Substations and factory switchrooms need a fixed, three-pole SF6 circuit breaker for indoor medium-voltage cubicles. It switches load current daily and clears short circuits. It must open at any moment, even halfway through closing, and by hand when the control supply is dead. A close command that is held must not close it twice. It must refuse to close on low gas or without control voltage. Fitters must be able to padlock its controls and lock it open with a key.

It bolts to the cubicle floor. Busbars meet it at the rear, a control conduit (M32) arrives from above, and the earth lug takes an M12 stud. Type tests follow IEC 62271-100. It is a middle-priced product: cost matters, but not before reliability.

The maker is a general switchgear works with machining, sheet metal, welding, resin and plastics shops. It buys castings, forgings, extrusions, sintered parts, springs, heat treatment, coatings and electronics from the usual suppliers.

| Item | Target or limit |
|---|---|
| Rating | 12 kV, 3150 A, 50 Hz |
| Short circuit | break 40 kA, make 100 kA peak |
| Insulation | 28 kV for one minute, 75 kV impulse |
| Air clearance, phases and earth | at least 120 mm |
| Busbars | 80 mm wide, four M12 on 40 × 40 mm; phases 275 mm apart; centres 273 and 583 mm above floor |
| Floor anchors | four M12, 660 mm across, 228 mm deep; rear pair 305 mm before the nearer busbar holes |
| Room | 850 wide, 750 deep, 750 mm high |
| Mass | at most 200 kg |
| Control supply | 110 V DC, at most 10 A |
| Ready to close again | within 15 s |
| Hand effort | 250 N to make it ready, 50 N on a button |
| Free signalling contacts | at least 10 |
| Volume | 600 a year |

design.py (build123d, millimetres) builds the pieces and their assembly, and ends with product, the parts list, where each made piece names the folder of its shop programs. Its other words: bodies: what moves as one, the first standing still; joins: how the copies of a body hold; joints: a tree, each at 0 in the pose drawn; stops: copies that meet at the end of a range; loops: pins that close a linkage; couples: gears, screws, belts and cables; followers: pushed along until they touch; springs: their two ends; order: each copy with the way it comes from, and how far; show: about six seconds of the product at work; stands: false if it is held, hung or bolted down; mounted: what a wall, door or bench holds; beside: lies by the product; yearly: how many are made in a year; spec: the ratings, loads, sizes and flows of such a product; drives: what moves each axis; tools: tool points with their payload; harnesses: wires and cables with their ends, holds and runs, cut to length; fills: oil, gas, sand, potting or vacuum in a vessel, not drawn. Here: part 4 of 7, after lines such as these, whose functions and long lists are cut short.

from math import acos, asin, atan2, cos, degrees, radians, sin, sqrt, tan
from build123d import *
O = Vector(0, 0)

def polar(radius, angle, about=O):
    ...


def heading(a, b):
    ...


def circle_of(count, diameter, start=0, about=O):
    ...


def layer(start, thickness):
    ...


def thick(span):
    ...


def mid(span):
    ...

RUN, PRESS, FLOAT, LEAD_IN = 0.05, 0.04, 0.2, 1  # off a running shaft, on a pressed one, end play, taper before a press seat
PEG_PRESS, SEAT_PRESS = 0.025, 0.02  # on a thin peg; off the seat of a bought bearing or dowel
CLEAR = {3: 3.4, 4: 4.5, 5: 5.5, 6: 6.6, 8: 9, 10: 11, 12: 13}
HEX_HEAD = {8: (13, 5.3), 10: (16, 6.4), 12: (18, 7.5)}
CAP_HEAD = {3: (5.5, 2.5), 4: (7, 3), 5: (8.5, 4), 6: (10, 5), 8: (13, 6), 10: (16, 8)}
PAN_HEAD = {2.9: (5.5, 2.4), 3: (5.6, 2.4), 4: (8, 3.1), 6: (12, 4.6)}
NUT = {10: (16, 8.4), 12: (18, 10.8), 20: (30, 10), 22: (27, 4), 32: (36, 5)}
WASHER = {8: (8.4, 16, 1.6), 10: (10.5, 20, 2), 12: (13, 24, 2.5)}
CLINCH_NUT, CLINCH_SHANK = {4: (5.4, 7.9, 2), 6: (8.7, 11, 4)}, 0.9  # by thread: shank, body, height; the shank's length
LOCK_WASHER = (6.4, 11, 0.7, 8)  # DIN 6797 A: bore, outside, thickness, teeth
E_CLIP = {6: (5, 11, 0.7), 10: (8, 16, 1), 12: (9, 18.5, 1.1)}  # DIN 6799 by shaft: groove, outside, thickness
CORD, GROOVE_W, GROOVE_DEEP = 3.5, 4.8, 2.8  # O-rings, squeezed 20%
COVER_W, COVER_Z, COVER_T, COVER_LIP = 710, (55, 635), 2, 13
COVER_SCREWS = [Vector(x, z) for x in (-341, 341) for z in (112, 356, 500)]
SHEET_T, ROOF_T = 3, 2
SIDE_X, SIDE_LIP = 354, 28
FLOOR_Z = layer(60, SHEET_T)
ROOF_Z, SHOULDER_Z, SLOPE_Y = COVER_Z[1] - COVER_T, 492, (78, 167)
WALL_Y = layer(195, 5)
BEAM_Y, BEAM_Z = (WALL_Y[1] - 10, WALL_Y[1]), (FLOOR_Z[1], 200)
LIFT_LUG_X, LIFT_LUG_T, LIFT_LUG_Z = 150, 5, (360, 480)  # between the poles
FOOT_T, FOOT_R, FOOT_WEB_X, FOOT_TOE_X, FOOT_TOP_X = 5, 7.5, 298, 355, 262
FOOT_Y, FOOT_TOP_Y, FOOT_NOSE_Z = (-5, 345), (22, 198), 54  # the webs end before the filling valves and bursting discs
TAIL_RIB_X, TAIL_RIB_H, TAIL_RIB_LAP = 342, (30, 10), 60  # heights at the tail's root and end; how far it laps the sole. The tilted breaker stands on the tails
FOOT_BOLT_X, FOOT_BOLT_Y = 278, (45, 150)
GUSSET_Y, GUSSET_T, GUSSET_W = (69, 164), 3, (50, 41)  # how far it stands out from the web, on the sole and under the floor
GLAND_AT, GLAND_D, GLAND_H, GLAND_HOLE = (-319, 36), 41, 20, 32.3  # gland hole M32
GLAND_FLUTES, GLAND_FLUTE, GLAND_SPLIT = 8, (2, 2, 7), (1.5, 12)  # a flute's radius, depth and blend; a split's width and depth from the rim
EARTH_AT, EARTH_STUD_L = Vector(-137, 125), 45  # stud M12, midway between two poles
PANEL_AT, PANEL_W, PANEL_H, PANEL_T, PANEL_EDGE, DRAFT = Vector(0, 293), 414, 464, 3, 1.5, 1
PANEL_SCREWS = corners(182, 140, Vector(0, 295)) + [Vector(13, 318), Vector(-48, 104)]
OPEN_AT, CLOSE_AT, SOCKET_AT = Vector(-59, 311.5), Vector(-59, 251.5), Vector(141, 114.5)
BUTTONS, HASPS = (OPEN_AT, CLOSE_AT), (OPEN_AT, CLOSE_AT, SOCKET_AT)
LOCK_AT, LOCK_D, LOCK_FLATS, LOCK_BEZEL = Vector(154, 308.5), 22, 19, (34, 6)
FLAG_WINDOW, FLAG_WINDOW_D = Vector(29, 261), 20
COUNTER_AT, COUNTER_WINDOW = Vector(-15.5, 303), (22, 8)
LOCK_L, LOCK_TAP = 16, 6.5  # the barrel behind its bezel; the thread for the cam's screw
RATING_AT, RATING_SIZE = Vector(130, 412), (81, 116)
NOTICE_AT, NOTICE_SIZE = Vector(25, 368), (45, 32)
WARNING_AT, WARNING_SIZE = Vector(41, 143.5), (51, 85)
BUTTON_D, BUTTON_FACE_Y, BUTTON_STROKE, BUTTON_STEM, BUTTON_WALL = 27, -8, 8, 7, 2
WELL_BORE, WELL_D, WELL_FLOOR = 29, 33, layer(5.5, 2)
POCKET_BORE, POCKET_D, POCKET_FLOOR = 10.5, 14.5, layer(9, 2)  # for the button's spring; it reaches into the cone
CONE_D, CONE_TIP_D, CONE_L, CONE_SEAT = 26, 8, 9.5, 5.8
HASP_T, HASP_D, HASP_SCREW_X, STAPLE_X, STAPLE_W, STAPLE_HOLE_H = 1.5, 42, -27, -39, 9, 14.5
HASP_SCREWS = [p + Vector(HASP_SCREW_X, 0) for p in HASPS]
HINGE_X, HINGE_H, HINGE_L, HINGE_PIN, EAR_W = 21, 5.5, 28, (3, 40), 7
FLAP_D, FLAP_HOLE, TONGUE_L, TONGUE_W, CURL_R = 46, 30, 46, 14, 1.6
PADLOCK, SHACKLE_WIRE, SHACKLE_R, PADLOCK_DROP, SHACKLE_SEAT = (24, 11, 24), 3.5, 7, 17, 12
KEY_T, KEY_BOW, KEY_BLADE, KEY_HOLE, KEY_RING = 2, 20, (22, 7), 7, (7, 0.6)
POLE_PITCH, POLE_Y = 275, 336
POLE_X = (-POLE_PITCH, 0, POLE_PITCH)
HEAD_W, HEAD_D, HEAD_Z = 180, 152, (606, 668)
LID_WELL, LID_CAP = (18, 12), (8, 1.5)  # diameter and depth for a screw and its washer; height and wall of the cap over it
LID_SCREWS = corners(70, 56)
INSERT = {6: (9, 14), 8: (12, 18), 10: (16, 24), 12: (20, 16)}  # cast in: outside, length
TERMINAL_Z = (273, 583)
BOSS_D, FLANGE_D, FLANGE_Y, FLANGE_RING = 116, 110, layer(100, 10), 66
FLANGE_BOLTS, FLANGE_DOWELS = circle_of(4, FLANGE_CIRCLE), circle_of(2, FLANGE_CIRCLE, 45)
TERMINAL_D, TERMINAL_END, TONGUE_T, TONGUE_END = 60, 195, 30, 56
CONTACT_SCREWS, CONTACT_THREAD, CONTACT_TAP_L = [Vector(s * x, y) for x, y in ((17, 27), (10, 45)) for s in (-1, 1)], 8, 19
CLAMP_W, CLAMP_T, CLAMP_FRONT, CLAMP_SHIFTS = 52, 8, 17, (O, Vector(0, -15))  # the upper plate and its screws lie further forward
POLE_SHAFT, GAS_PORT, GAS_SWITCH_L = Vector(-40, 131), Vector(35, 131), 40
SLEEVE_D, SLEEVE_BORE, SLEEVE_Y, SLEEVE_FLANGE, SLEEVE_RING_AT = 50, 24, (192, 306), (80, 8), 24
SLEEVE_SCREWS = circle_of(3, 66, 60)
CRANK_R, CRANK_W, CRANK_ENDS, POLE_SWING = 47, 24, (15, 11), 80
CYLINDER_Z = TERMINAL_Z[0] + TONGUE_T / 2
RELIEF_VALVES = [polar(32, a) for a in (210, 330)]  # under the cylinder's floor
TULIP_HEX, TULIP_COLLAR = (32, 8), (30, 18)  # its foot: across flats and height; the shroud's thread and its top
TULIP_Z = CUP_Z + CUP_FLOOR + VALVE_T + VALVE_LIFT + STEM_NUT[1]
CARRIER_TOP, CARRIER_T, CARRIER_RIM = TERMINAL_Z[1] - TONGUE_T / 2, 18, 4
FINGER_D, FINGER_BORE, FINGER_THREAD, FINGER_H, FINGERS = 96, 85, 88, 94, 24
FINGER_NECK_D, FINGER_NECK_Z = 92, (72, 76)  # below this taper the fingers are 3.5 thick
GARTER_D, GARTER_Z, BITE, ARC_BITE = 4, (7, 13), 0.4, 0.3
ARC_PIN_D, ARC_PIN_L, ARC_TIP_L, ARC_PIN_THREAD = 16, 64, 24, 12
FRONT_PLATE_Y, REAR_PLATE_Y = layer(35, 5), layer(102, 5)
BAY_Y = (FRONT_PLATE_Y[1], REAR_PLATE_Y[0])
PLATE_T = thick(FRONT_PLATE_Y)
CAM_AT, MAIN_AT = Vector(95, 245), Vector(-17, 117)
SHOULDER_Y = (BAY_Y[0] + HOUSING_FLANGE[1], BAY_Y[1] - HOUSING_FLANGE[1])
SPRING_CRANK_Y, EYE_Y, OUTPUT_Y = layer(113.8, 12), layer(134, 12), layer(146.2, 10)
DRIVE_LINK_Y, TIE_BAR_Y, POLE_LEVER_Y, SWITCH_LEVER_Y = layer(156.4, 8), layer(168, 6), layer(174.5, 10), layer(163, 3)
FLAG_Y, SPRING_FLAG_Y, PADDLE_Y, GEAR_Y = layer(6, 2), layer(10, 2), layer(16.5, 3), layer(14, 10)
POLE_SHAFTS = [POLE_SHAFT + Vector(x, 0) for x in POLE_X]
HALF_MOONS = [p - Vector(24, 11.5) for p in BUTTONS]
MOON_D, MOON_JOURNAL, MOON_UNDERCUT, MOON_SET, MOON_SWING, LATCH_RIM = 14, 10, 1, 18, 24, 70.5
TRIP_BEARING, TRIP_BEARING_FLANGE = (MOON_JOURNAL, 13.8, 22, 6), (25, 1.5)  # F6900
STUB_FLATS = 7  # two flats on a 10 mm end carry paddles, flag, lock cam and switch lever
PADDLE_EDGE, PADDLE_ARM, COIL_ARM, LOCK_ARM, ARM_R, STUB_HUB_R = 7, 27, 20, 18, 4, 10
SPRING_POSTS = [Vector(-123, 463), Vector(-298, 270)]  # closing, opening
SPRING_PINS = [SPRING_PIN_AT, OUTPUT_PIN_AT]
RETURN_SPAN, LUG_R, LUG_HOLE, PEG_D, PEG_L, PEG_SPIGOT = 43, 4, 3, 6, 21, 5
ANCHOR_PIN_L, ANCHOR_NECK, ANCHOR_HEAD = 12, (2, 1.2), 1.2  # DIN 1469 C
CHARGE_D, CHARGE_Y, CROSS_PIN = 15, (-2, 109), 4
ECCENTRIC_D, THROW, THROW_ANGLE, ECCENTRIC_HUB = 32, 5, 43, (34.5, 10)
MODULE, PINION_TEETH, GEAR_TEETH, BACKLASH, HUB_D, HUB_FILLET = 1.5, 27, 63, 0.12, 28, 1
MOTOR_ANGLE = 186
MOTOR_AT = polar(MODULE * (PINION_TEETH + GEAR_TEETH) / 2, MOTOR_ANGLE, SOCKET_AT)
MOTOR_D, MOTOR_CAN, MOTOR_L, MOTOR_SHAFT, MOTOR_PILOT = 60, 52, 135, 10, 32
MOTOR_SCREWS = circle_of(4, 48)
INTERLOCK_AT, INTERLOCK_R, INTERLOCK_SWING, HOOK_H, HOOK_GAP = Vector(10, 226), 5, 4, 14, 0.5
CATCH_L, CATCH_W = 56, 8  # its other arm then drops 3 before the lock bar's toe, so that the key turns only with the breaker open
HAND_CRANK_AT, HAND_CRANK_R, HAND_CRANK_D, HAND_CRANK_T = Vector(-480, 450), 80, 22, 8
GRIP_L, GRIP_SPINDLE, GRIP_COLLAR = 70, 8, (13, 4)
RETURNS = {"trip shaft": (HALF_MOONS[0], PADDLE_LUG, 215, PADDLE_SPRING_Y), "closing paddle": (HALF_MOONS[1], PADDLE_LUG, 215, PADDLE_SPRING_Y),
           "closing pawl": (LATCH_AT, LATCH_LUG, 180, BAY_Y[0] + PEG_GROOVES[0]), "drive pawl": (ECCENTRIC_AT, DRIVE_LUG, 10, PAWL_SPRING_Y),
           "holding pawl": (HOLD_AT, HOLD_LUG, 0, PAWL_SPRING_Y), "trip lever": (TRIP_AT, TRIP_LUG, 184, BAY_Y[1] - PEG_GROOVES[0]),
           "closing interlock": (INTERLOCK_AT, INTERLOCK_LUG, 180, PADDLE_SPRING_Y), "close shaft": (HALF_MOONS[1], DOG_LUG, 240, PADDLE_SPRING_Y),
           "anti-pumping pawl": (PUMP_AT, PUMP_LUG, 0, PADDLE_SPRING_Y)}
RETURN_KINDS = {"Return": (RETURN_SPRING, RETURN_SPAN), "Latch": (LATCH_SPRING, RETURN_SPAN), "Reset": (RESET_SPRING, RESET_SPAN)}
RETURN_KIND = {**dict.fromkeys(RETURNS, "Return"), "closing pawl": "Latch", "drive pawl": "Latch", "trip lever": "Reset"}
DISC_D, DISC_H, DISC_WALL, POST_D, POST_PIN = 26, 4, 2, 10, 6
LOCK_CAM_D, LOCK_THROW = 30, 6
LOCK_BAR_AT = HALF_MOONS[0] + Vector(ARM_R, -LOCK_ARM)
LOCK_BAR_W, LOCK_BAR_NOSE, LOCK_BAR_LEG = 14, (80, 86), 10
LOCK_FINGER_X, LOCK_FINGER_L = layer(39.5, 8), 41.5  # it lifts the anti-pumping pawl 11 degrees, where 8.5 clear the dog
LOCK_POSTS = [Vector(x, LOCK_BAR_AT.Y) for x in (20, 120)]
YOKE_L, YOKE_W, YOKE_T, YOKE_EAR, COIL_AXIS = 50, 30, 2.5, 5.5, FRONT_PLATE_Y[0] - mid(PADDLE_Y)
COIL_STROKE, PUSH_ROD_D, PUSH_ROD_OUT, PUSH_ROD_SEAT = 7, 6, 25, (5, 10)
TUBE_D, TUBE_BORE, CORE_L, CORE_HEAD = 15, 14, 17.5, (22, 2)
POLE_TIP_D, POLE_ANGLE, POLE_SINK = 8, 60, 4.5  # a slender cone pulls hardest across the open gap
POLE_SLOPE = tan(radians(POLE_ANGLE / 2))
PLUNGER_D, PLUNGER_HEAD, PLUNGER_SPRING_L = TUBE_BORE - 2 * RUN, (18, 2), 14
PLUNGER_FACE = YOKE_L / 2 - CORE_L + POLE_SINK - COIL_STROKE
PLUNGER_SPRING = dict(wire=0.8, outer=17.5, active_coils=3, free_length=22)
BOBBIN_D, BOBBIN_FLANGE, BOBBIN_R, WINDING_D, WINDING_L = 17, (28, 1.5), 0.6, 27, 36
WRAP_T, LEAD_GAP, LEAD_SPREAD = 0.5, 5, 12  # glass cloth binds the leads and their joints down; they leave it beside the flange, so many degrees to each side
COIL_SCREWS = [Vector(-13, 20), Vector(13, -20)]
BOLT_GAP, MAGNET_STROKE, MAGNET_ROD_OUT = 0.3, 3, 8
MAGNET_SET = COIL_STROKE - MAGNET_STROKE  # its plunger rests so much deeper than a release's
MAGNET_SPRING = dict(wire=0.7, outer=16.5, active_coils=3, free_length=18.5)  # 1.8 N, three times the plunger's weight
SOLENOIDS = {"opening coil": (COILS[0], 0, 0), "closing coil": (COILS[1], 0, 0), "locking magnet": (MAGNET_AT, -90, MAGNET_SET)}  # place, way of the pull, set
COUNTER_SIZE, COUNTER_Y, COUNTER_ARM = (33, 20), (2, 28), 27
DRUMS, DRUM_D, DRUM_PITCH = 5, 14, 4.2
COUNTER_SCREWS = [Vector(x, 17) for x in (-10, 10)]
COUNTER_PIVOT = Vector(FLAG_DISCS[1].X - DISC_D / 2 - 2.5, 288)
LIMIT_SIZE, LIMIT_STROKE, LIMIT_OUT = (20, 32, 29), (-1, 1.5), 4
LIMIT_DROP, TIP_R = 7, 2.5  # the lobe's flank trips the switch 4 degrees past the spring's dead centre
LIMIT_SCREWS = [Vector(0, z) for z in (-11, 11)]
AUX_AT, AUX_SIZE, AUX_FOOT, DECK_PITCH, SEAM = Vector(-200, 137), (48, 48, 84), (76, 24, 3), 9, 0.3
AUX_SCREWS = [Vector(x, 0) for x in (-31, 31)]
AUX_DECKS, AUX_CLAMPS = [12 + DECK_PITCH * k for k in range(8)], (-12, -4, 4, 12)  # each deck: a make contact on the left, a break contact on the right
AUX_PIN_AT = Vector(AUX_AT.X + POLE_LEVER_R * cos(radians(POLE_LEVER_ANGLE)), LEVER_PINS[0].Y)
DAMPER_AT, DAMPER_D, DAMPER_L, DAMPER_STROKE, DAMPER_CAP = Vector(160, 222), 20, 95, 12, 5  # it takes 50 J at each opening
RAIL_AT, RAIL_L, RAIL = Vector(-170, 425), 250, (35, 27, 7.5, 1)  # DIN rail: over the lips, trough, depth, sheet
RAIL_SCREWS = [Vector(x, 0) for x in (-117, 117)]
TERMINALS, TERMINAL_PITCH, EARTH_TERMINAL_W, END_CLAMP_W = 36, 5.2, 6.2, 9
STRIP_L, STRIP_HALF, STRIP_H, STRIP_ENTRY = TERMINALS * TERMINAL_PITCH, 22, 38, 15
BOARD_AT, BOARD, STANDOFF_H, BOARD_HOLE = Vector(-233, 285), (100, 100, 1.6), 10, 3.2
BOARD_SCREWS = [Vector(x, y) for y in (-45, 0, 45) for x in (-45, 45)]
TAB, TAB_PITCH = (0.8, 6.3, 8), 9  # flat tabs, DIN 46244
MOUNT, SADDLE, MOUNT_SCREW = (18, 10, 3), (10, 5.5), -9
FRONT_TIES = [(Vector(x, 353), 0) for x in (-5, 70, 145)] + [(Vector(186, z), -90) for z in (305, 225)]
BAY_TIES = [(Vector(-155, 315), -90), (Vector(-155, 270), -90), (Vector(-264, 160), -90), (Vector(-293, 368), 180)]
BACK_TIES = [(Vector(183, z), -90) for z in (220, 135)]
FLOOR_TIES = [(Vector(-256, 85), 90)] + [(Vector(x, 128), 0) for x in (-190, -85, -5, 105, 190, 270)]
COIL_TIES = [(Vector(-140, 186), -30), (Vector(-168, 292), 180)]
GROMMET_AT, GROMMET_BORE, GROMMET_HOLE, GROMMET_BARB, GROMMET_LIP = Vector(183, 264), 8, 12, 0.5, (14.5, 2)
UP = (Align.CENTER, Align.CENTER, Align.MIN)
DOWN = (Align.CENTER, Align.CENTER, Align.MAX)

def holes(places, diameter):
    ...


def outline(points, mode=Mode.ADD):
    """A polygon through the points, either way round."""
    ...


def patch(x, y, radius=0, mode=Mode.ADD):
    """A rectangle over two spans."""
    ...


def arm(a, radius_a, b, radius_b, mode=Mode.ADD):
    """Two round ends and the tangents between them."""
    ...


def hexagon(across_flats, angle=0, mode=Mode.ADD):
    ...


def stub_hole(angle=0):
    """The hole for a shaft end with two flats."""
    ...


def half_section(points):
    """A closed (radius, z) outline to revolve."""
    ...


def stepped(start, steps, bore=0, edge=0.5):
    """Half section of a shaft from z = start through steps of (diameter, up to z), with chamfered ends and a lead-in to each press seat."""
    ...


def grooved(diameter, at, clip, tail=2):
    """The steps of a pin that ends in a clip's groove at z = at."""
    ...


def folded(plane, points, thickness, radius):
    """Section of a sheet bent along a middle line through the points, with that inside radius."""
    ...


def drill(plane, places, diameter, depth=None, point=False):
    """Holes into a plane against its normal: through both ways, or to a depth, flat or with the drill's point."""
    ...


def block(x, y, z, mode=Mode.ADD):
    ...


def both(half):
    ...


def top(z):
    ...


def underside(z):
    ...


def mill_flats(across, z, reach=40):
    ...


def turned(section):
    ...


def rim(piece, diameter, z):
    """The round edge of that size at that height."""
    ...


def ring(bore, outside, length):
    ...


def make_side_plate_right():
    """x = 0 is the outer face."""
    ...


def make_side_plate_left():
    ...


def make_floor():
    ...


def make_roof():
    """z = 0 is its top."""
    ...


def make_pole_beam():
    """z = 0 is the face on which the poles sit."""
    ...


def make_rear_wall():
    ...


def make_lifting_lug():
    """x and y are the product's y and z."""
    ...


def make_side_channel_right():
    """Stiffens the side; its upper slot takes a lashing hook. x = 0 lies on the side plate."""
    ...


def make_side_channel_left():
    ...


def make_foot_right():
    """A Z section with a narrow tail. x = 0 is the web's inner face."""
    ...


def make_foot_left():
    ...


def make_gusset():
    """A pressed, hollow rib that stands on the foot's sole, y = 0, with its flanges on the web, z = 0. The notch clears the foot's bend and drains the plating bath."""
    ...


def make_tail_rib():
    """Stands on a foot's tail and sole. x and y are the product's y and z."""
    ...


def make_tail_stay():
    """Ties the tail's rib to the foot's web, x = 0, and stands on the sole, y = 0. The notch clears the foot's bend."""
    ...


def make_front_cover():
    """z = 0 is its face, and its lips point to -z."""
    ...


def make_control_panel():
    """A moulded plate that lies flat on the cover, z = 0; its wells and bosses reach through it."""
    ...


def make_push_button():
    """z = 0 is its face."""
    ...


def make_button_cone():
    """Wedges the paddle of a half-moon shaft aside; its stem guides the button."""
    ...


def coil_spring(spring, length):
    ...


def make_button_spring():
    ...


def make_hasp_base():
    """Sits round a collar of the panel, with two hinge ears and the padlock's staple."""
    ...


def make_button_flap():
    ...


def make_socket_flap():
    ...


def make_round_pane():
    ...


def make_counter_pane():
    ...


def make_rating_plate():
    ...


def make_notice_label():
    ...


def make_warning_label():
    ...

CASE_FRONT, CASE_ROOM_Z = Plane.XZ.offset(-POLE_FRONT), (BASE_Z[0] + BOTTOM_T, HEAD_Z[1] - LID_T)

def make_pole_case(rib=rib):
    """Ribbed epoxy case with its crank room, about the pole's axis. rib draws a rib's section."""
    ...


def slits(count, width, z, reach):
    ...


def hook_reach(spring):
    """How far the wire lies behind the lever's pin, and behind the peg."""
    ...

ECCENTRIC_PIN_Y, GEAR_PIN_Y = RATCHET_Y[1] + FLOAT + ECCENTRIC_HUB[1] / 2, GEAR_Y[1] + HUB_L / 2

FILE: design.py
def make_lock_bar():
    """While the key is turned, its tip holds the trip shaft released and its finger uncouples the closing paddle.
    Its toe passes under the interlock's catch only with the breaker open. The origin is its tip."""
    face, half, (nose, body) = LOCK_AT - LOCK_BAR_AT - Vector(LOCK_CAM_D / 2, 0), LOCK_BAR_W / 2, LOCK_BAR_NOSE
    back, toe = face.X - LOCK_BAR_LEG, INTERLOCK_AT - LOCK_BAR_AT + Vector(CATCH_L + HOOK_GAP, -CATCH_W / 2 - HOOK_GAP)
    leg = layer(toe.X + LOCK_THROW + HOOK_GAP, LOCK_BAR_W)
    with BuildPart() as piece:
        with BuildSketch() as blank:
            outline([(0, -ARM_R), (nose, -ARM_R), (body, -half), (face.X, -half), (face.X, face.Y + half), (back, face.Y + half), (back, half), (body, half), (nose, ARM_R), (0, ARM_R)])
            patch(LOCK_FINGER_X, (-LOCK_FINGER_L, 0))
            patch(leg, (toe.Y, 0))
            patch((toe.X, leg[1]), layer(toe.Y, -CATCH_W))
            fillet(blank.vertices(), 1)
            for p in LOCK_POSTS:
                arm(p - LOCK_BAR_AT, POST_PIN / 2 + 0.1, p - LOCK_BAR_AT + Vector(LOCK_THROW, 0), POST_PIN / 2 + 0.1, Mode.SUBTRACT)
        extrude(amount=thick(PADDLE_Y))
    return piece.part


def make_lock_cam():
    with BuildPart() as piece:
        with BuildSketch():
            with Locations((0, -LOCK_THROW)):
                Circle(LOCK_CAM_D / 2)
            add(stub_hole(), mode=Mode.SUBTRACT)
        extrude(amount=thick(PADDLE_Y))
    return piece.part


def make_switch_lever():
    reach = (AUX_PIN_AT - AUX_AT).length
    with BuildPart() as piece:
        with BuildSketch():
            arm(O, STUB_HUB_R, Vector(reach + 2, 0), 8)
            arm(Vector(reach - 4, 0), POST_PIN / 2 + 0.1, Vector(reach + 2, 0), POST_PIN / 2 + 0.1, Mode.SUBTRACT)
            add(stub_hole(), mode=Mode.SUBTRACT)
        extrude(amount=thick(SWITCH_LEVER_Y))
    return piece.part


def make_coil_yoke():
    """z = 0 is the front plate's face; the coil lies along x."""
    t, leg = YOKE_T, (YOKE_L - YOKE_T) / 2
    with BuildPart() as piece:
        top_z = COIL_AXIS + WINDING_D / 2
        extrude(folded(Plane.XZ, [(-leg, top_z), (-leg, t / 2), (leg, t / 2), (leg, top_z)], t, t), YOKE_W / 2, both=True)
        fillet(piece.edges().filter_by(Axis.X).group_by(Axis.Z)[-1], 6)
        with BuildSketch():
            for p in COIL_SCREWS:
                arm(Vector(p.X, 0), YOKE_EAR, p, YOKE_EAR)
            holes(COIL_SCREWS, CLEAR[4])
        extrude(amount=t)
        drill(Plane.YZ, [(0, COIL_AXIS)], TUBE_D)
    return piece.part


# The round pieces of a solenoid: z runs from the coil's middle toward its core.
def make_coil_bobbin():
    """Moulded; its flanges thin toward their rims, and its bore widens toward both ends."""
    (flange, t), half, end = BOBBIN_FLANGE, WINDING_L / 2, YOKE_L / 2 - YOKE_T - RUN
    bore, barrel, lean = TUBE_D / 2 + RUN, BOBBIN_D / 2, (flange - BOBBIN_D) / 2 * tan(radians(2 * DRAFT))
    side = [(bore + end * tan(radians(0.55 * DRAFT)), end), (barrel + 0.7, end), (barrel + 0.8, half + t), (flange / 2, half + t - lean), (flange / 2, half + lean), (barrel, half)]
    with BuildPart() as piece:
        with BuildSketch(Plane.XZ) as section:
            outline([(bore, 0), *side, *[(r, -z) for r, z in side[::-1]]])
            fillet([section.vertices().sort_by_distance((r, s * z))[0] for r, z in (side[2], side[-1]) for s in (1, -1)], BOBBIN_R)
        revolve(axis=Axis.Z)
    return piece.part


def winding():
    with BuildPart() as piece:
        revolve(stepped(-WINDING_L / 2, [(WINDING_D, WINDING_L / 2)], BOBBIN_D, 0), Axis.Z)
        fillet(piece.edges().filter_by(GeomType.CIRCLE).group_by(SortBy.RADIUS)[0], BOBBIN_R)
    return piece.part


def make_release_coil():
    return winding()


def make_magnet_coil():
    return winding()


def make_coil_wrap():
    return turned(stepped(LEAD_GAP - WINDING_L / 2, [(WINDING_D + 2 * WRAP_T, WINDING_L / 2)], WINDING_D, 0))


def make_coil_core():
    """Pressed into the tube; its head passes the flux to the yoke."""
    leg, mouth, pole = YOKE_L / 2, YOKE_L / 2 - CORE_L, POLE_TIP_D / 2
    with BuildPart() as piece:
        revolve(stepped(mouth, [(TUBE_BORE + PRESS, leg), (CORE_HEAD[0], leg + CORE_HEAD[1])], PUSH_ROD_D + FLOAT, 0.2), Axis.Z)
        with Locations((0, 0, mouth)):
            Cone(pole + POLE_SINK * POLE_SLOPE, pole, POLE_SINK, align=UP, mode=Mode.SUBTRACT)
    return piece.part


def make_plunger_tube():
    """Pressed through both legs of the yoke."""
    return turned(stepped(-YOKE_L / 2, [(TUBE_D + PRESS, YOKE_L / 2)], TUBE_BORE, 0.2))


def make_coil_plunger():
    head, cone = -YOKE_L / 2 - PLUNGER_SPRING_L, (PLUNGER_D - POLE_TIP_D) / 2 / POLE_SLOPE
    with BuildPart() as piece:
        revolve(stepped(head - PLUNGER_HEAD[1], [(PLUNGER_HEAD[0], head), (PLUNGER_D, PLUNGER_FACE - cone)], edge=0), Axis.Z)
        with Locations((0, 0, PLUNGER_FACE)):
            Cone(PLUNGER_D / 2, POLE_TIP_D / 2, cone, align=DOWN)
        drill(top(PLUNGER_FACE), [O], PUSH_ROD_SEAT[0], PUSH_ROD_SEAT[1] + 1, point=True)
    return piece.part


def plunger_rod(face, out):
    """Pressed into the plunger's face; its clip rests on the core, and its tip stands so far out of the yoke."""
    tip, groove = YOKE_L / 2 + out, grooved(PUSH_ROD_D, YOKE_L / 2 + CORE_HEAD[1], E_CLIP[PUSH_ROD_D])[:2]
    with BuildPart() as piece:
        revolve(stepped(face - PUSH_ROD_SEAT[1], [(PUSH_ROD_SEAT[0] + PEG_PRESS, face), *groove, (PUSH_ROD_D, tip)], edge=0), Axis.Z)
        fillet(rim(piece, PUSH_ROD_D, tip), TIP_R)
        chamfer(piece.edges().sort_by(Axis.Z)[0], 0.3)
    return piece.part


def make_push_rod():
    return plunger_rod(PLUNGER_FACE, PUSH_ROD_OUT)


def make_magnet_rod():
    return plunger_rod(PLUNGER_FACE + MAGNET_SET, MAGNET_ROD_OUT)


def make_plunger_spring():
    return coil_spring(PLUNGER_SPRING, PLUNGER_SPRING_L)


def make_magnet_spring():
    return coil_spring(MAGNET_SPRING, PLUNGER_SPRING_L - MAGNET_SET)


def make_control_board():
    """The closing coil's transistor, the anti-pumping relay with its timer, three gas relays, two fuses, and a varistor for each coil."""
    with BuildPart() as piece:
        with BuildSketch():
            Rectangle(*BOARD[:2])
            holes(BOARD_SCREWS, BOARD_HOLE)
        extrude(amount=BOARD[2])
    return piece.part


# ---------------------------------------------------------------- bought parts
def shank(diameter, length):
    return half_section([(0, 0), (diameter / 2, 0), (diameter / 2, 0.5 - length), (diameter / 2 - 0.5, -length), (0, -length)])


def hex_body(across_flats, z):
    """A chamfered hexagon over a span of z."""
    flat, corner = across_flats / 2, across_flats * 0.6
    edge = min((corner - flat) * tan(radians(30)), thick(z) / 3)
    with BuildPart() as piece:
        with BuildSketch(top(z[0])):
            hexagon(across_flats)
        extrude(amount=thick(z))
        revolve(half_section([(0, z[0]), (flat - 0.1, z[0]), (corner, z[0] + edge), (corner, z[1] - edge), (flat - 0.1, z[1]), (0, z[1])]), Axis.Z, mode=Mode.INTERSECT)
    return piece.part


def hex_socket(across_flats, z, depth):
    with BuildSketch(top(z)) as socket:
        hexagon(across_flats)
    extrude(socket.sketch, -depth, mode=Mode.SUBTRACT)


def make_hex_bolt(diameter, length):
    with BuildPart() as piece:
        add(hex_body(HEX_HEAD[diameter][0], (0, HEX_HEAD[diameter][1])))
        revolve(shank(diameter, length), Axis.Z)
    return piece.part


def make_cap_screw(diameter, length):
    head, key = CAP_HEAD[diameter]
    with BuildPart() as piece:
        revolve(stepped(-length, [(diameter, 0), (head, diameter)], edge=diameter / 10), Axis.Z)
        hex_socket(key, diameter, 0.55 * diameter)
    return piece.part


def make_pan_screw(diameter, length):
    head, height = PAN_HEAD[diameter]
    with BuildPart() as piece:
        Cylinder(head / 2, height, align=UP)
        fillet(piece.edges().group_by(Axis.Z)[-1], 0.6 * height)
        revolve(shank(diameter, length), Axis.Z)
        slits(4, diameter / 5, (height / 2, height), head / 4)
    return piece.part


def make_countersunk_screw(diameter, length):
    with BuildPart() as piece:
        Cone(diameter / 2, 1.12 * diameter, 0.62 * diameter, align=DOWN)
        revolve(shank(diameter, length), Axis.Z)
        hex_socket(4, 0, 3)
    return piece.part


def make_set_screw(diameter, length):
    with BuildPart() as piece:
        revolve(shank(diameter, length), Axis.Z)
        hex_socket(diameter / 2, 0, diameter / 2)
    return piece.part


def make_nut(diameter):
    with BuildPart() as piece:
        add(hex_body(NUT[diameter][0], (0, NUT[diameter][1])))
        drill(Plane.XY, [O], diameter)
    return piece.part


def make_clinch_nut(thread):
    """z = 0 lies on the sheet."""
    neck, body, height = CLINCH_NUT[thread]
    return turned(stepped(-CLINCH_SHANK, [(neck, 0), (body, height)], thread, 0))


def make_clip(size, mouth):
    with BuildPart() as piece:
        with BuildSketch():
            Circle(size[1] / 2)
            holes([O], size[0])
            patch((0, size[1]), both(mouth * size[0] / 2), mode=Mode.SUBTRACT)
        extrude(amount=size[2])
    return piece.part


def make_dowel(diameter, length):
    return turned(stepped(0, [(diameter, length)], edge=0.3))


def make_anchor_pin():
    """z = 0 is the middle of its neck."""
    neck, half = ANCHOR_NECK[0], ANCHOR_NECK[1] / 2
    return turned(stepped(half + ANCHOR_HEAD - ANCHOR_PIN_L, [(LUG_HOLE + PRESS, -half), (neck, half), (LUG_HOLE, half + ANCHOR_HEAD)], edge=0.3))


def make_spring_pin(diameter, length):
    with BuildPart() as piece:
        revolve(stepped(0, [(diameter + PEG_PRESS, length)], 0.6 * diameter, 0.3), Axis.Z)
        block((0, diameter), both(0.15), (0, length), Mode.SUBTRACT)
    return piece.part


def make_o_ring(bore):
    with BuildPart() as piece:
        Torus((bore + CORD) / 2, CORD / 2)
    return piece.part


def make_garter_spring():
    with BuildPart() as piece:
        Torus(FINGER_NECK_D / 2, GARTER_D / 2)
    return piece.part


def make_insert(thread, through=False):
    outside, length = INSERT[thread]
    with BuildPart() as piece:
        Cylinder(outside / 2, length, align=DOWN)
        drill(Plane.XY, [O], thread, length if through else length - 2)
    return piece.part


def make_inner_ring(size):
    return ring(size[0], size[1], size[3])


def make_outer_ring(size):
    return turned(stepped(0, [size[2:]], size[1] + 0.6, 0.3))


def make_flanged_ring(size, flange):
    return turned(stepped(0, [flange, size[2:]], size[1] + 0.6, 0.3))


def make_fitting(thread, thread_l, across_flats, hex_l, body_d, length):
    """A screwed-in valve or switch; z = 0 is its sealing shoulder."""
    with BuildPart() as piece:
        revolve(stepped(-thread_l, [(thread, 0), (body_d, length)]), Axis.Z)
        add(hex_body(across_flats, (0, hex_l)))
    return piece.part


def flat_tabs(face, count, rows=1):
    """Rows of tabs that stand on a plane, along its y."""
    with Locations(face), GridLocations(TAB_PITCH, TAB_PITCH, rows, count):
        Box(*TAB, align=UP)


def make_pressure_switch():
    """One contact opens at low gas, the other at too little to switch with."""
    with BuildPart() as piece:
        add(make_fitting(12, 10, 24, 16, 23, GAS_SWITCH_L))
        flat_tabs(top(GAS_SWITCH_L), 2, 2)
    return piece.part


def make_gland():
    """A round collar with upright flutes, which are split from the rim to grip the conduit."""
    radius, depth, blend = GLAND_FLUTE
    with BuildPart() as piece:
        with BuildSketch() as collar:
            Circle(GLAND_D / 2)
            holes(circle_of(GLAND_FLUTES, GLAND_D + 2 * (radius - depth)), 2 * radius)
            fillet([v for v in collar.vertices() if Vector(v).length > GLAND_D / 2 - RUN], blend)
        extrude(amount=GLAND_H)
        fillet(piece.edges().group_by(Axis.Z)[-1], 1)
        revolve(stepped(-10, [(32, 1)], edge=1), Axis.Z)
        drill(Plane.XY, [O], 25)
        drill(top(GLAND_H), [O], GLAND_D - 9, GLAND_H - 5)
        slits(GLAND_FLUTES, GLAND_SPLIT[0], layer(GLAND_H, -GLAND_SPLIT[1]), GLAND_D)
    return piece.part


def make_screw_cap():
    """z = 0 is its face."""
    height, wall = LID_CAP
    with BuildPart() as piece:
        revolve(stepped(-height, [(LID_WELL[0] + 2 * PRESS, 0)], edge=0.3), Axis.Z)
        drill(underside(-height), [O], LID_WELL[0] - 2 * wall, height - wall)
    return piece.part


def make_padlock():
    """Hangs from the top of its shackle, the origin."""
    with BuildPart() as piece:
        with BuildSketch(top(-PADLOCK_DROP)):
            RectangleRounded(*PADLOCK[:2], 3)
        extrude(amount=-PADLOCK[2])
        drill(top(-PADLOCK_DROP), [(x, 0) for x in both(SHACKLE_R)], SHACKLE_WIRE + 0.1, SHACKLE_SEAT)
    return piece.part


def make_shackle():
    with BuildPart() as piece:
        with BuildLine(Plane.XZ):
            Line((-SHACKLE_R, -PADLOCK_DROP - SHACKLE_SEAT), (-SHACKLE_R, -SHACKLE_R))
            ThreePointArc((-SHACKLE_R, -SHACKLE_R), (0, 0), (SHACKLE_R, -SHACKLE_R))
            Line((SHACKLE_R, -SHACKLE_R), (SHACKLE_R, -PADLOCK_DROP - 3))
        with BuildSketch(top(-PADLOCK_DROP - SHACKLE_SEAT)):
            with Locations((-SHACKLE_R, 0)):
                Circle(SHACKLE_WIRE / 2)
        sweep()
    return piece.part


def make_lock_body():
    """z = 0 is the panel's face."""
    with BuildPart() as piece:
        revolve(stepped(-LOCK_L, [(LOCK_D, 0), LOCK_BEZEL], 14.1, 1.5), Axis.Z)
        for side in (-1, 1):
            block((side * LOCK_FLATS / 2, side * LOCK_D), both(LOCK_D), (-LOCK_L, 0), Mode.SUBTRACT)
    return piece.part


def make_lock_plug():
    seat, end = -PANEL_T - PADDLE_Y[0], -PANEL_T - PADDLE_Y[1] + FLOAT
    with BuildPart() as piece:
        revolve(stepped(end, [(MOON_JOURNAL, seat), (14, LOCK_BEZEL[1])]), Axis.Z)
        mill_flats(STUB_FLATS, (end, seat))
        drill(underside(end), [O], 4, LOCK_TAP)
        block(both(KEY_BLADE[1] / 2 + RUN), both(KEY_T / 2 + RUN), layer(LOCK_BEZEL[1], 1 - KEY_BLADE[0]), Mode.SUBTRACT)
    return piece.part


KEY_EYE = KEY_BOW / 2 - 2 - KEY_HOLE / 2


def make_key():
    """The origin is the middle of its bow; the blade points along x."""
    end, half = KEY_BOW / 2 + KEY_BLADE[0], KEY_BLADE[1] / 2
    with BuildPart() as piece:
        with BuildSketch():
            Circle(KEY_BOW / 2)
            outline([(0, half), (end - 2, half), (end, 1), (end, -1), *[(end - 2 - 2 * k, -half + 1.5 * (k % 2)) for k in range(9)], (0, -half)])
            holes([(-KEY_EYE, 0)], KEY_HOLE)
        extrude(amount=KEY_T / 2, both=True)
    return piece.part


def make_key_ring():
    with BuildPart() as piece:
        Torus(*KEY_RING)
    return piece.part


def make_grip_spindle():
    """z = 0 is its shoulder."""
    with BuildPart() as piece:
        revolve(stepped(-HAND_CRANK_T, [(GRIP_SPINDLE, GRIP_L)]), Axis.Z)
        add(hex_body(GRIP_COLLAR[0], (0, GRIP_COLLAR[1])))
    return piece.part


def make_grip():
    with BuildPart() as piece:
        Cylinder(HAND_CRANK_D / 2, GRIP_L, align=UP)
        fillet(piece.edges().filter_by(GeomType.CIRCLE), 4)
        drill(underside(0), [O], GRIP_SPINDLE + 2 * RUN, GRIP_L - GRIP_COLLAR[1])
    return piece.part


def make_gear_motor():
    """z = 0 is its flange, and its body lies toward +z."""
    with BuildPart() as piece:
        revolve(stepped(-3, [(MOTOR_PILOT, 0), (MOTOR_D, 48), (MOTOR_CAN, MOTOR_L)], edge=1), Axis.Z)
        drill(underside(-3), [O], MOTOR_SHAFT, 23)
        drill(underside(0), MOTOR_SCREWS, 5, 10)
    return piece.part


def make_motor_shaft():
    with BuildPart() as piece:
        revolve(stepped(GEAR_Y[0] - BAY_Y[0], [(MOTOR_SHAFT - RUN, 20)]), Axis.Z)
        drill(Plane.XZ, [(0, GEAR_PIN_Y - BAY_Y[0])], CROSS_PIN)
    return piece.part


def make_limit_switch():
    """z = 0 is the front plate's face; its plunger lies along x."""
    width, height, depth = LIMIT_SIZE
    with BuildPart() as piece:
        Box(*LIMIT_SIZE, align=UP)
        fillet(piece.edges().filter_by(Axis.Z), 2)
        drill(Plane.YZ.offset(width / 2), [(0, FRONT_PLATE_Y[0] - mid(SPRING_FLAG_Y))], PUSH_ROD_D + RUN, 12)
        drill(Plane.XY, LIMIT_SCREWS, CLEAR[3])
        flat_tabs(Plane((0, height / 2, depth / 2), (1, 0, 0), (0, 1, 0)), 3)
    return piece.part


def make_limit_plunger():
    """z = 0 is its rounded tip."""
    with BuildPart() as piece:
        Cylinder(PUSH_ROD_D / 2, LIMIT_OUT + 11, align=UP)
        fillet(piece.edges().group_by(Axis.Z)[0], TIP_R)
    return piece.part


def make_counter():
    """z = 0 is the front plate's face."""
    (width, height), pivot_at = COUNTER_SIZE, COUNTER_PIVOT - COUNTER_AT
    rear, face, arm_z = [FRONT_PLATE_Y[0] - y for y in (COUNTER_Y[1], COUNTER_Y[0], FLAG_Y[1] + FLOAT)]
    with BuildPart() as piece:
        block(both(width / 2), both(height / 2), (rear, face))
        block(both(width / 2), layer(height / 2 - 2, 2), (0, rear))
        block(both(width / 2), layer(height / 2, 12), (0, 2))
        block(layer(pivot_at.X - 4, 8), (pivot_at.Y - 4, 0), layer(arm_z, -6))
        block(both(COUNTER_WINDOW[0] / 2), both(COUNTER_WINDOW[1] / 2), layer(face, -2), Mode.SUBTRACT)
        with Locations((0, 0, face - DRUM_D / 2 - FLOAT)), GridLocations(DRUM_PITCH, 0, DRUMS, 1):
            Cylinder(DRUM_D / 2, DRUM_PITCH - 2 * SEAM, rotation=(0, 90, 0))
        drill(top(arm_z), [pivot_at], 4, 6)
        drill(Plane.XY, COUNTER_SCREWS, CLEAR[3])
    return piece.part


def make_counter_arm():
    with BuildPart() as piece:
        with BuildSketch():
            arm(O, 2.5, Vector(0, -COUNTER_ARM), 2.5)
        extrude(amount=thick(FLAG_Y) - FLOAT)
        revolve(stepped(-7.5, [(6, -6 - 2 * FLOAT), (4 - RUN, 0)], edge=0), Axis.Z)
        with Locations((0, -COUNTER_ARM)):
            Cylinder(2.5, 5, align=DOWN)
    return piece.part


def make_auxiliary_switch():
    """Eight double decks with push-in clamps; z = 0 is the rear plate's face."""
    width, height, length = AUX_SIZE
    with BuildPart() as piece:
        Box(*AUX_SIZE, align=UP)
        chamfer(piece.edges().filter_by(Axis.Z), 6)
        with BuildSketch(*[top(z - DECK_PITCH / 2) for z in AUX_DECKS]):
            Rectangle(width, height)
            holes([O], width - 4 * SEAM)
        extrude(amount=SEAM, mode=Mode.SUBTRACT)
        Box(*AUX_FOOT, align=UP)
        with Locations(*[(x, height / 2, z) for z in AUX_DECKS for x in AUX_CLAMPS]):
            Box(5, 12, 5, mode=Mode.SUBTRACT)
        drill(underside(0), [O], MOON_JOURNAL + RUN, length - 10)
        drill(Plane.XY, AUX_SCREWS, CLEAR[4])
    return piece.part


def make_switch_spindle():
    seat, end = SWITCH_LEVER_Y[0] - BAY_Y[1], SWITCH_LEVER_Y[1] - FLOAT - BAY_Y[1]
    with BuildPart() as piece:
        revolve(stepped(10 - AUX_SIZE[2], [(MOON_JOURNAL, end)]), Axis.Z)
        mill_flats(STUB_FLATS, (seat, end))
        drill(top(end), [O], 4, 11)
    return piece.part


def make_damper():
    with BuildPart() as piece:
        revolve(stepped(0, [(DAMPER_D, DAMPER_L)], edge=1), Axis.Z)
        drill(underside(0), [O], 6 + RUN, 40)
    return piece.part


def make_damper_rod():
    return turned(stepped(0, [(16, DAMPER_CAP), (6, 40)]))


def make_din_rail():
    """DIN rail 35 x 7.5; z = 0 is its back."""
    width, trough, depth, t = RAIL
    half = [(trough / 2, 0), (trough / 2, depth - t), (width / 2, depth - t), (width / 2, depth), (trough / 2 - t, depth), (trough / 2 - t, t)]
    with BuildPart() as piece:
        with BuildSketch(Plane.YZ):
            outline(half + [(-y, z) for y, z in half[::-1]])
        extrude(amount=RAIL_L / 2, both=True)
        drill(Plane.XY, RAIL_SCREWS, 5.3)
    return piece.part


def rail_section(*shoulder):
    """A body with a DIN foot; z = 0 lies on the rail's lips."""
    half = [(17.65, 0), (17.65, -1.15), (16, -1.15), (17.65, -4), (STRIP_HALF, -4), *shoulder]
    with BuildSketch(Plane.YZ) as section:
        outline(half + [(-y, z) for y, z in half[::-1]])
    return section.sketch


def make_terminals(count, pitch):
    places = [(k - (count - 1) / 2) * pitch for k in range(count)]
    with BuildPart() as piece:
        extrude(rail_section((STRIP_HALF, 22), (12, 26), (12, STRIP_H)), count * pitch / 2, both=True)
        for x in places[1:]:
            block(layer(x - (pitch + SEAM) / 2, SEAM), both(STRIP_HALF), (2, STRIP_H), Mode.SUBTRACT)
        drill(top(STRIP_H), [(x, y) for x in places for y in both(7)], 3.6, 8)
        with Locations(*[(x, y, STRIP_ENTRY) for x in places for y in both(STRIP_HALF)]):
            Box(pitch - 1.2, 12, 6, mode=Mode.SUBTRACT)
    return piece.part


def make_end_clamp():
    with BuildPart() as piece:
        extrude(rail_section((STRIP_HALF, 12), (8, 28)), END_CLAMP_W / 2, both=True)
        drill(top(28), [O], 5.5, 8)
    return piece.part


def make_tie_mount():
    """The wires lie along x on its saddle; the tie passes through the tunnel."""
    length, width, base = MOUNT
    with BuildPart() as piece:
        block(layer(SADDLE[0] / 2, -length), both(width / 2), (0, base))
        block(both(SADDLE[0] / 2), both(width / 2), (0, SADDLE[1]))
        fillet(piece.edges().filter_by(Axis.Y).group_by(Axis.Z)[-1], 1)
        block(both(2.6), both(width), (2, 3.8), Mode.SUBTRACT)
        drill(Plane.XY, [(MOUNT_SCREW, 0)], CLEAR[3])
    return piece.part


def make_lock_washer():
    bore, outside, wall, teeth = LOCK_WASHER
    with BuildPart() as piece:
        with BuildSketch():
            Circle(outside / 2)
            holes([O], bore)
            holes(circle_of(teeth, outside), (outside - bore) / 2)
        extrude(amount=wall)
    return piece.part


def make_grommet():
    outside, lip = GROMMET_LIP
    bore, neck = GROMMET_BORE / 2, GROMMET_HOLE / 2
    return turned(half_section([(bore, -lip), (outside / 2, -lip), (outside / 2, 0), (neck, 0), (neck, PLATE_T), (neck + GROMMET_BARB, PLATE_T),
                                (neck - GROMMET_BARB, PLATE_T + lip), (bore, PLATE_T + lip)]))


def make_standoff():
    with BuildPart() as piece:
        add(hex_body(5.5, (0, STANDOFF_H)))
        revolve(shank(3, PLATE_T), Axis.Z)
        drill(top(STANDOFF_H), [O], 3, 7)
    return piece.part


# ---------------------------------------------------------------- placing
FRONT, REAR, LEFT, RIGHT, ABOVE, BELOW = (0, -1, 0), (0, 1, 0), (-1, 0, 0), (1, 0, 0), (0, 0, 1), (0, 0, -1)


def spot(place, y):
    return place.X, y, place.Y


def way(angle):
    return spot(polar(1, angle), 0)


def seat(origin, z_dir=ABOVE, x_dir=RIGHT):
    return Plane(origin, x_dir=x_dir, z_dir=z_dir).location


def fore(place, y, angle=0):
    """The piece's z points to the front."""
    return seat(spot(place, y), FRONT, way(angle))


def aft(place, y, angle=0):
    """The piece's z points to the rear."""
    return seat(spot(place, y), REAR, way(angle))


def along(place, y, angle):
    """The piece's z lies in the layer."""
    return seat(spot(place, y), way(angle), way(angle - 90))


def level(place, z, z_dir=ABOVE):
    """On a pole, at a place of its plan."""
    return seat((place.X, POLE_Y + place.Y, z), z_dir)


def hook_ends(name):
    """The crowns of a return spring's hooks, on the lever and on the peg."""
    pivot_at, lug, angle, y = RETURNS[name]
    spring, span = RETURN_KINDS[RETURN_KIND[name]]
    near, far = hook_reach(spring)
    return [spot(polar(reach, angle, pivot_at + lug), y) for reach in (-near, span + far)]


def returned_by(kind):
    return [name for name in RETURNS if RETURN_KIND[name] == kind]


def hooked(kind):
    return [seat(hook_ends(name)[0], way(RETURNS[name][2]), way(RETURNS[name][2] - 90)) for name in returned_by(kind)]


def copies(part, *places):
    return [place * part for place in places]


def per_pole(part, *places):
    return [Pos(x, 0, 0) * place * part for x in POLE_X for place in places]


FACE_Y = -PANEL_T
HINGE_Y, STAPLE_Y, KEY_Y = FACE_Y - HINGE_H, FACE_Y - STAPLE_HOLE_H, FACE_Y - LOCK_BEZEL[1] - KEY_BOW / 2 - 1
HINGES = [p + Vector(HINGE_X, 0) for p in HASPS]
SHACKLES = [p + Vector(STAPLE_X, -0.7) for p in BUTTONS]
RING_Y, RING_DROP = KEY_Y - KEY_BOW / 2 + 1, KEY_RING[0] - KEY_RING[1] - 0.1
RING_AT = LOCK_AT + Vector(0, KEY_T / 2 - RING_DROP)
TERMINALS_AT = [Vector(0, z) for z in TERMINAL_Z]
LID_SEATS = [(CASE_ROOM_Z[1], ABOVE), (CASE_ROOM_Z[0], BELOW)]

ARC_PIN_Z, FINGER_Z = CARRIER_TOP - CARRIER_T - ARC_PIN_L, CARRIER_TOP - CARRIER_RIM - FINGER_H
CRANK_ANGLE = -POLE_SWING / 2
FLANGE_SEATS = [aft(t + p, POLE_Y + FLANGE_Y[1]) for t in TERMINALS_AT for p in FLANGE_BOLTS]
LID_WELLS = [level(p, HEAD_Z[1] - LID_WELL[1]) for p in LID_SCREWS]
CLAMP_SEATS = [level(shift, z) * Rot(0, tilt, 0) * Pos(0, 0, TONGUE_T / 2) for shift, z, tilt in zip(CLAMP_SHIFTS, TERMINAL_Z, (180, 0))]
CONTACT_SEATS = [s * Pos(p.X, p.Y, CLAMP_T) for s in CLAMP_SEATS for p in CONTACT_SCREWS]
TULIP_SEAT = level(O, TULIP_Z + TULIP_COLLAR[1])
STOP_SEAT = along(DAMPER_AT, mid(TIE_BAR_Y), 0)
RELIEF_SEATS = [level(p, CYLINDER_Z, BELOW) for p in RELIEF_VALVES]
RELIEF_AXES = dict(enumerate([(x + p.X, POLE_Y + p.Y) for x in POLE_X for p in RELIEF_VALVES], 1))
SHAFT_SEATS = [place(p, y) for p in (CAM_AT, MAIN_AT) for place, y in zip((fore, aft), SHOULDER_Y)]
TRIP_SEATS = [fore(HALF_MOONS[0], BAY_Y[0] + TRIP_BEARING_FLANGE[1]), aft(HALF_MOONS[0], BAY_Y[1] - TRIP_BEARING_FLANGE[1])]
SLEEVE_SEATS = [aft(POLE_SHAFT, SLEEVE_Y[0]), fore(POLE_SHAFT, SLEEVE_Y[1])]
SPRING_WAYS = [heading(a, b) for a, b in zip(SPRING_PINS, SPRING_POSTS)]
AUX_ANGLE = heading(AUX_AT, AUX_PIN_AT)
PINION_ANGLE = MOTOR_ANGLE + 180 + (4.5 * 360 + (MOTOR_ANGLE - THROW_ANGLE) * GEAR_TEETH) / PINION_TEETH  # in mesh, with its pin between two motor screws
CROSS_PINS = [(SOCKET_AT, ECCENTRIC_PIN_Y, THROW_ANGLE + 90), (SOCKET_AT, GEAR_PIN_Y, THROW_ANGLE + 90), (MOTOR_AT, GEAR_PIN_Y, PINION_ANGLE + 90)]
END_SEATS = [*[fore(p, POLE_LEVER_Y[0]) for p in POLE_SHAFTS], aft(CAM_AT, SPRING_CRANK_Y[1]), aft(MAIN_AT, OUTPUT_Y[1]), *[fore(p, BAY_Y[1]) for p in SPRING_POSTS]]
STUB_SEATS = [fore(HALF_MOONS[0], PADDLE_Y[0]), fore(CAM_AT, SPRING_FLAG_Y[0]), aft(LOCK_AT, PADDLE_Y[1]), aft(AUX_AT, SWITCH_LEVER_Y[1])]
FOOT_BOLTS = [(x, y) for x in both(FOOT_BOLT_X) for y in FOOT_BOLT_Y]
LUG_Y = layer(WALL_Y[1] + NUT[12][1], 2 * WASHER[12][2])  # one nut makes the earth bolt a stud; the lug goes between the washers, under the other
CLIP_PLAY = FLOAT + RUN / 2
ROD_EYES = [along(p, mid(EYE_Y), a) for p, a in zip(SPRING_PINS, SPRING_WAYS)]
SLEEVE_EYES = [along(p, mid(EYE_Y), a + 180) for p, a in zip(SPRING_POSTS, SPRING_WAYS)]
COIL_SEATS = [along(at, mid(PADDLE_Y), angle) for at, angle, _ in SOLENOIDS.values()]
RELEASE_SEATS, MAGNET_SEAT = COIL_SEATS[:2], COIL_SEATS[2]
HAND_CRANK_SEAT = seat((HAND_CRANK_AT.X, HAND_CRANK_AT.Y, HAND_CRANK_D / 2), FRONT)
GRIP_SEAT = HAND_CRANK_SEAT * Pos(HAND_CRANK_R, 0, HAND_CRANK_T)
STRIP_Y = BAY_Y[1] - RAIL[2]
TIE_SEATS = [*[fore(p, FRONT_PLATE_Y[0], a) for p, a in FRONT_TIES], *[fore(p, BAY_Y[1], a) for p, a in BAY_TIES], *[aft(p, REAR_PLATE_Y[1], a) for p, a in BACK_TIES],
             *[seat((p.X, p.Y, FLOOR_Z[1]), ABOVE, polar(1, a)) for p, a in FLOOR_TIES], *[fore(p, FRONT_PLATE_Y[0], a) for p, a in COIL_TIES]]

if __name__ == "__main__":
    assembly = Compound(children=[
        Pos(0, 0, FLOOR_Z[0]) * make_floor(),  # Floor-1
        fore(O, WALL_Y[1]) * make_rear_wall(),  # Rear wall-1
        fore(O, BEAM_Y[1]) * make_pole_beam(),  # Pole beam-1
        *copies(make_lifting_lug(), *[seat((x, 0, 0), RIGHT, REAR) for x in both(LIFT_LUG_X)]),  # Lifting lug
        Pos(SIDE_X, 0, 0) * make_side_plate_right(),  # Side plate right-1
        Pos(-SIDE_X, 0, 0) * make_side_plate_left(),  # Side plate left-1
        *copies(make_clinch_nut(6), *[aft(p, COVER_T + SHEET_T) for p in COVER_SCREWS]),  # Cover nut
        Pos(0, 0, ROOF_Z) * make_roof(),  # Roof-1
        Pos(SIDE_X, 0, 0) * make_side_channel_right(),  # Side channel right-1
        Pos(-SIDE_X, 0, 0) * make_side_channel_left(),  # Side channel left-1
        Pos(FOOT_WEB_X, 0, 0) * make_foot_right(),  # Foot right-1
        Pos(-FOOT_WEB_X, 0, 0) * make_foot_left(),  # Foot left-1
        *copies(make_gusset(), *[seat((s * (FOOT_WEB_X + FOOT_T), y, FOOT_T), (s, 0, 0), (0, s, 0)) for s in (1, -1) for y in GUSSET_Y]),  # Gusset
        *copies(make_tail_rib(), *[seat((s * TAIL_RIB_X, 0, 0), RIGHT, REAR) for s in (1, -1)]),  # Tail rib
        *copies(make_tail_stay(), *[seat((s * (FOOT_WEB_X + FOOT_T), FOOT_Y[1] - FOOT_T / 2, FOOT_T), (0, -s, 0), (s, 0, 0)) for s in (1, -1)]),  # Tail stay
        *copies(make_hex_bolt(10, 20), *[Pos(*p, FLOOR_Z[1]) for p in FOOT_BOLTS]),  # Foot bolt
        *copies(make_nut(10), *[seat((*p, FLOOR_Z[0] - FOOT_T), BELOW) for p in FOOT_BOLTS]),  # Foot nut
        Pos(*GLAND_AT, ROOF_Z) * make_gland(),  # Gland-1
        seat((*GLAND_AT, ROOF_Z - ROOF_T), BELOW) * make_nut(32),  # Gland nut-1
        fore(EARTH_AT, BEAM_Y[0]) * make_hex_bolt(12, EARTH_STUD_L),  # Earth bolt-1
        *copies(ring(*WASHER[12]), aft(EARTH_AT, LUG_Y[0]), aft(EARTH_AT, mid(LUG_Y))),  # Earth washer
        *copies(make_nut(12), aft(EARTH_AT, WALL_Y[1]), aft(EARTH_AT, LUG_Y[1])),  # Earth nut

        fore(O, 0) * make_front_cover(),  # Front cover-1
        *copies(make_clinch_nut(4), *[aft(p, COVER_T) for p in PANEL_SCREWS]),  # Panel nut
        *copies(make_pan_screw(6, 10), *[fore(p, 0) for p in COVER_SCREWS]),  # Cover screw
        fore(PANEL_AT, 0) * make_control_panel(),  # Control panel-1
        *copies(make_pan_screw(4, 8), *[fore(p, FACE_Y) for p in PANEL_SCREWS]),  # Panel screw
        aft(OPEN_AT, BUTTON_FACE_Y) * make_push_button(),  # Open button-1
        aft(CLOSE_AT, BUTTON_FACE_Y) * make_push_button(),  # Close button-1
        *copies(make_button_spring(), *[fore(p, POCKET_FLOOR[0]) for p in BUTTONS]),  # Button spring
        *copies(make_button_cone(), *[aft(p, WELL_FLOOR[1]) for p in BUTTONS]),  # Button cone
        *copies(make_pan_screw(2.9, 19), *[aft(p, WELL_FLOOR[1] + CONE_SEAT) for p in BUTTONS]),  # Cone screw
        *copies(make_hasp_base(), *[fore(p, FACE_Y) for p in HASPS]),  # Hasp base
        *copies(make_pan_screw(2.9, 9.5), *[fore(p, FACE_Y - HASP_T) for p in HASP_SCREWS]),  # Hasp screw
        *copies(make_button_flap(), *[fore(p, HINGE_Y) for p in BUTTONS]),  # Button flap
        fore(SOCKET_AT, HINGE_Y) * make_socket_flap(),  # Socket flap-1
        *copies(make_spring_pin(*HINGE_PIN), *[Pos(p.X, HINGE_Y, p.Y - HINGE_PIN[1] / 2) for p in HINGES]),  # Hinge pin
        *copies(make_round_pane(), *[aft(p, HINGE_Y - CURL_R) for p in BUTTONS], aft(FLAG_WINDOW, FACE_Y + PANEL_T)),  # Round pane
        aft(COUNTER_AT, FACE_Y + PANEL_T) * make_counter_pane(),  # Counter pane-1
        *copies(make_padlock(), *[Pos(spot(p, STAPLE_Y)) for p in SHACKLES]),  # Padlock
        *copies(make_shackle(), *[Pos(spot(p, STAPLE_Y)) for p in SHACKLES]),  # Shackle
        fore(LOCK_AT, FACE_Y) * make_lock_body(),  # Lock body-1
        fore(LOCK_AT, FACE_Y) * make_lock_plug(),  # Lock plug-1
        aft(LOCK_AT, FACE_Y + PANEL_T) * make_nut(LOCK_D),  # Lock nut-1
        fore(LOCK_AT, PADDLE_Y[1]) * make_lock_cam(),  # Lock cam-1
        *copies(make_key(), seat(spot(LOCK_AT, KEY_Y), ABOVE, REAR), fore(RING_AT - Vector(0, RING_DROP + KEY_BOW / 2 - 2), RING_Y, -90)),  # Key
        seat(spot(RING_AT, RING_Y), RIGHT, REAR) * make_key_ring(),  # Key ring-1
        fore(RATING_AT, FACE_Y) * make_rating_plate(),  # Rating plate-1
        fore(NOTICE_AT, FACE_Y) * make_notice_label(),  # Notice label-1
        fore(WARNING_AT, FACE_Y) * make_warning_label(),  # Warning label-1

        *per_pole(make_pole_case(), level(O, 0)),  # Pole case
        *per_pole(make_insert(6), *[level(p, *LID_SEATS[1]) for p in LID_SCREWS], *[fore(POLE_SHAFT + p, WALL_Y[1]) for p in SLEEVE_SCREWS]),  # Insert M6
        *per_pole(make_insert(8), *[aft(t + p, POLE_Y + FLANGE_Y[0]) for t in TERMINALS_AT for p in FLANGE_BOLTS], *[level(p, *LID_SEATS[0]) for p in LID_SCREWS]),  # Insert M8
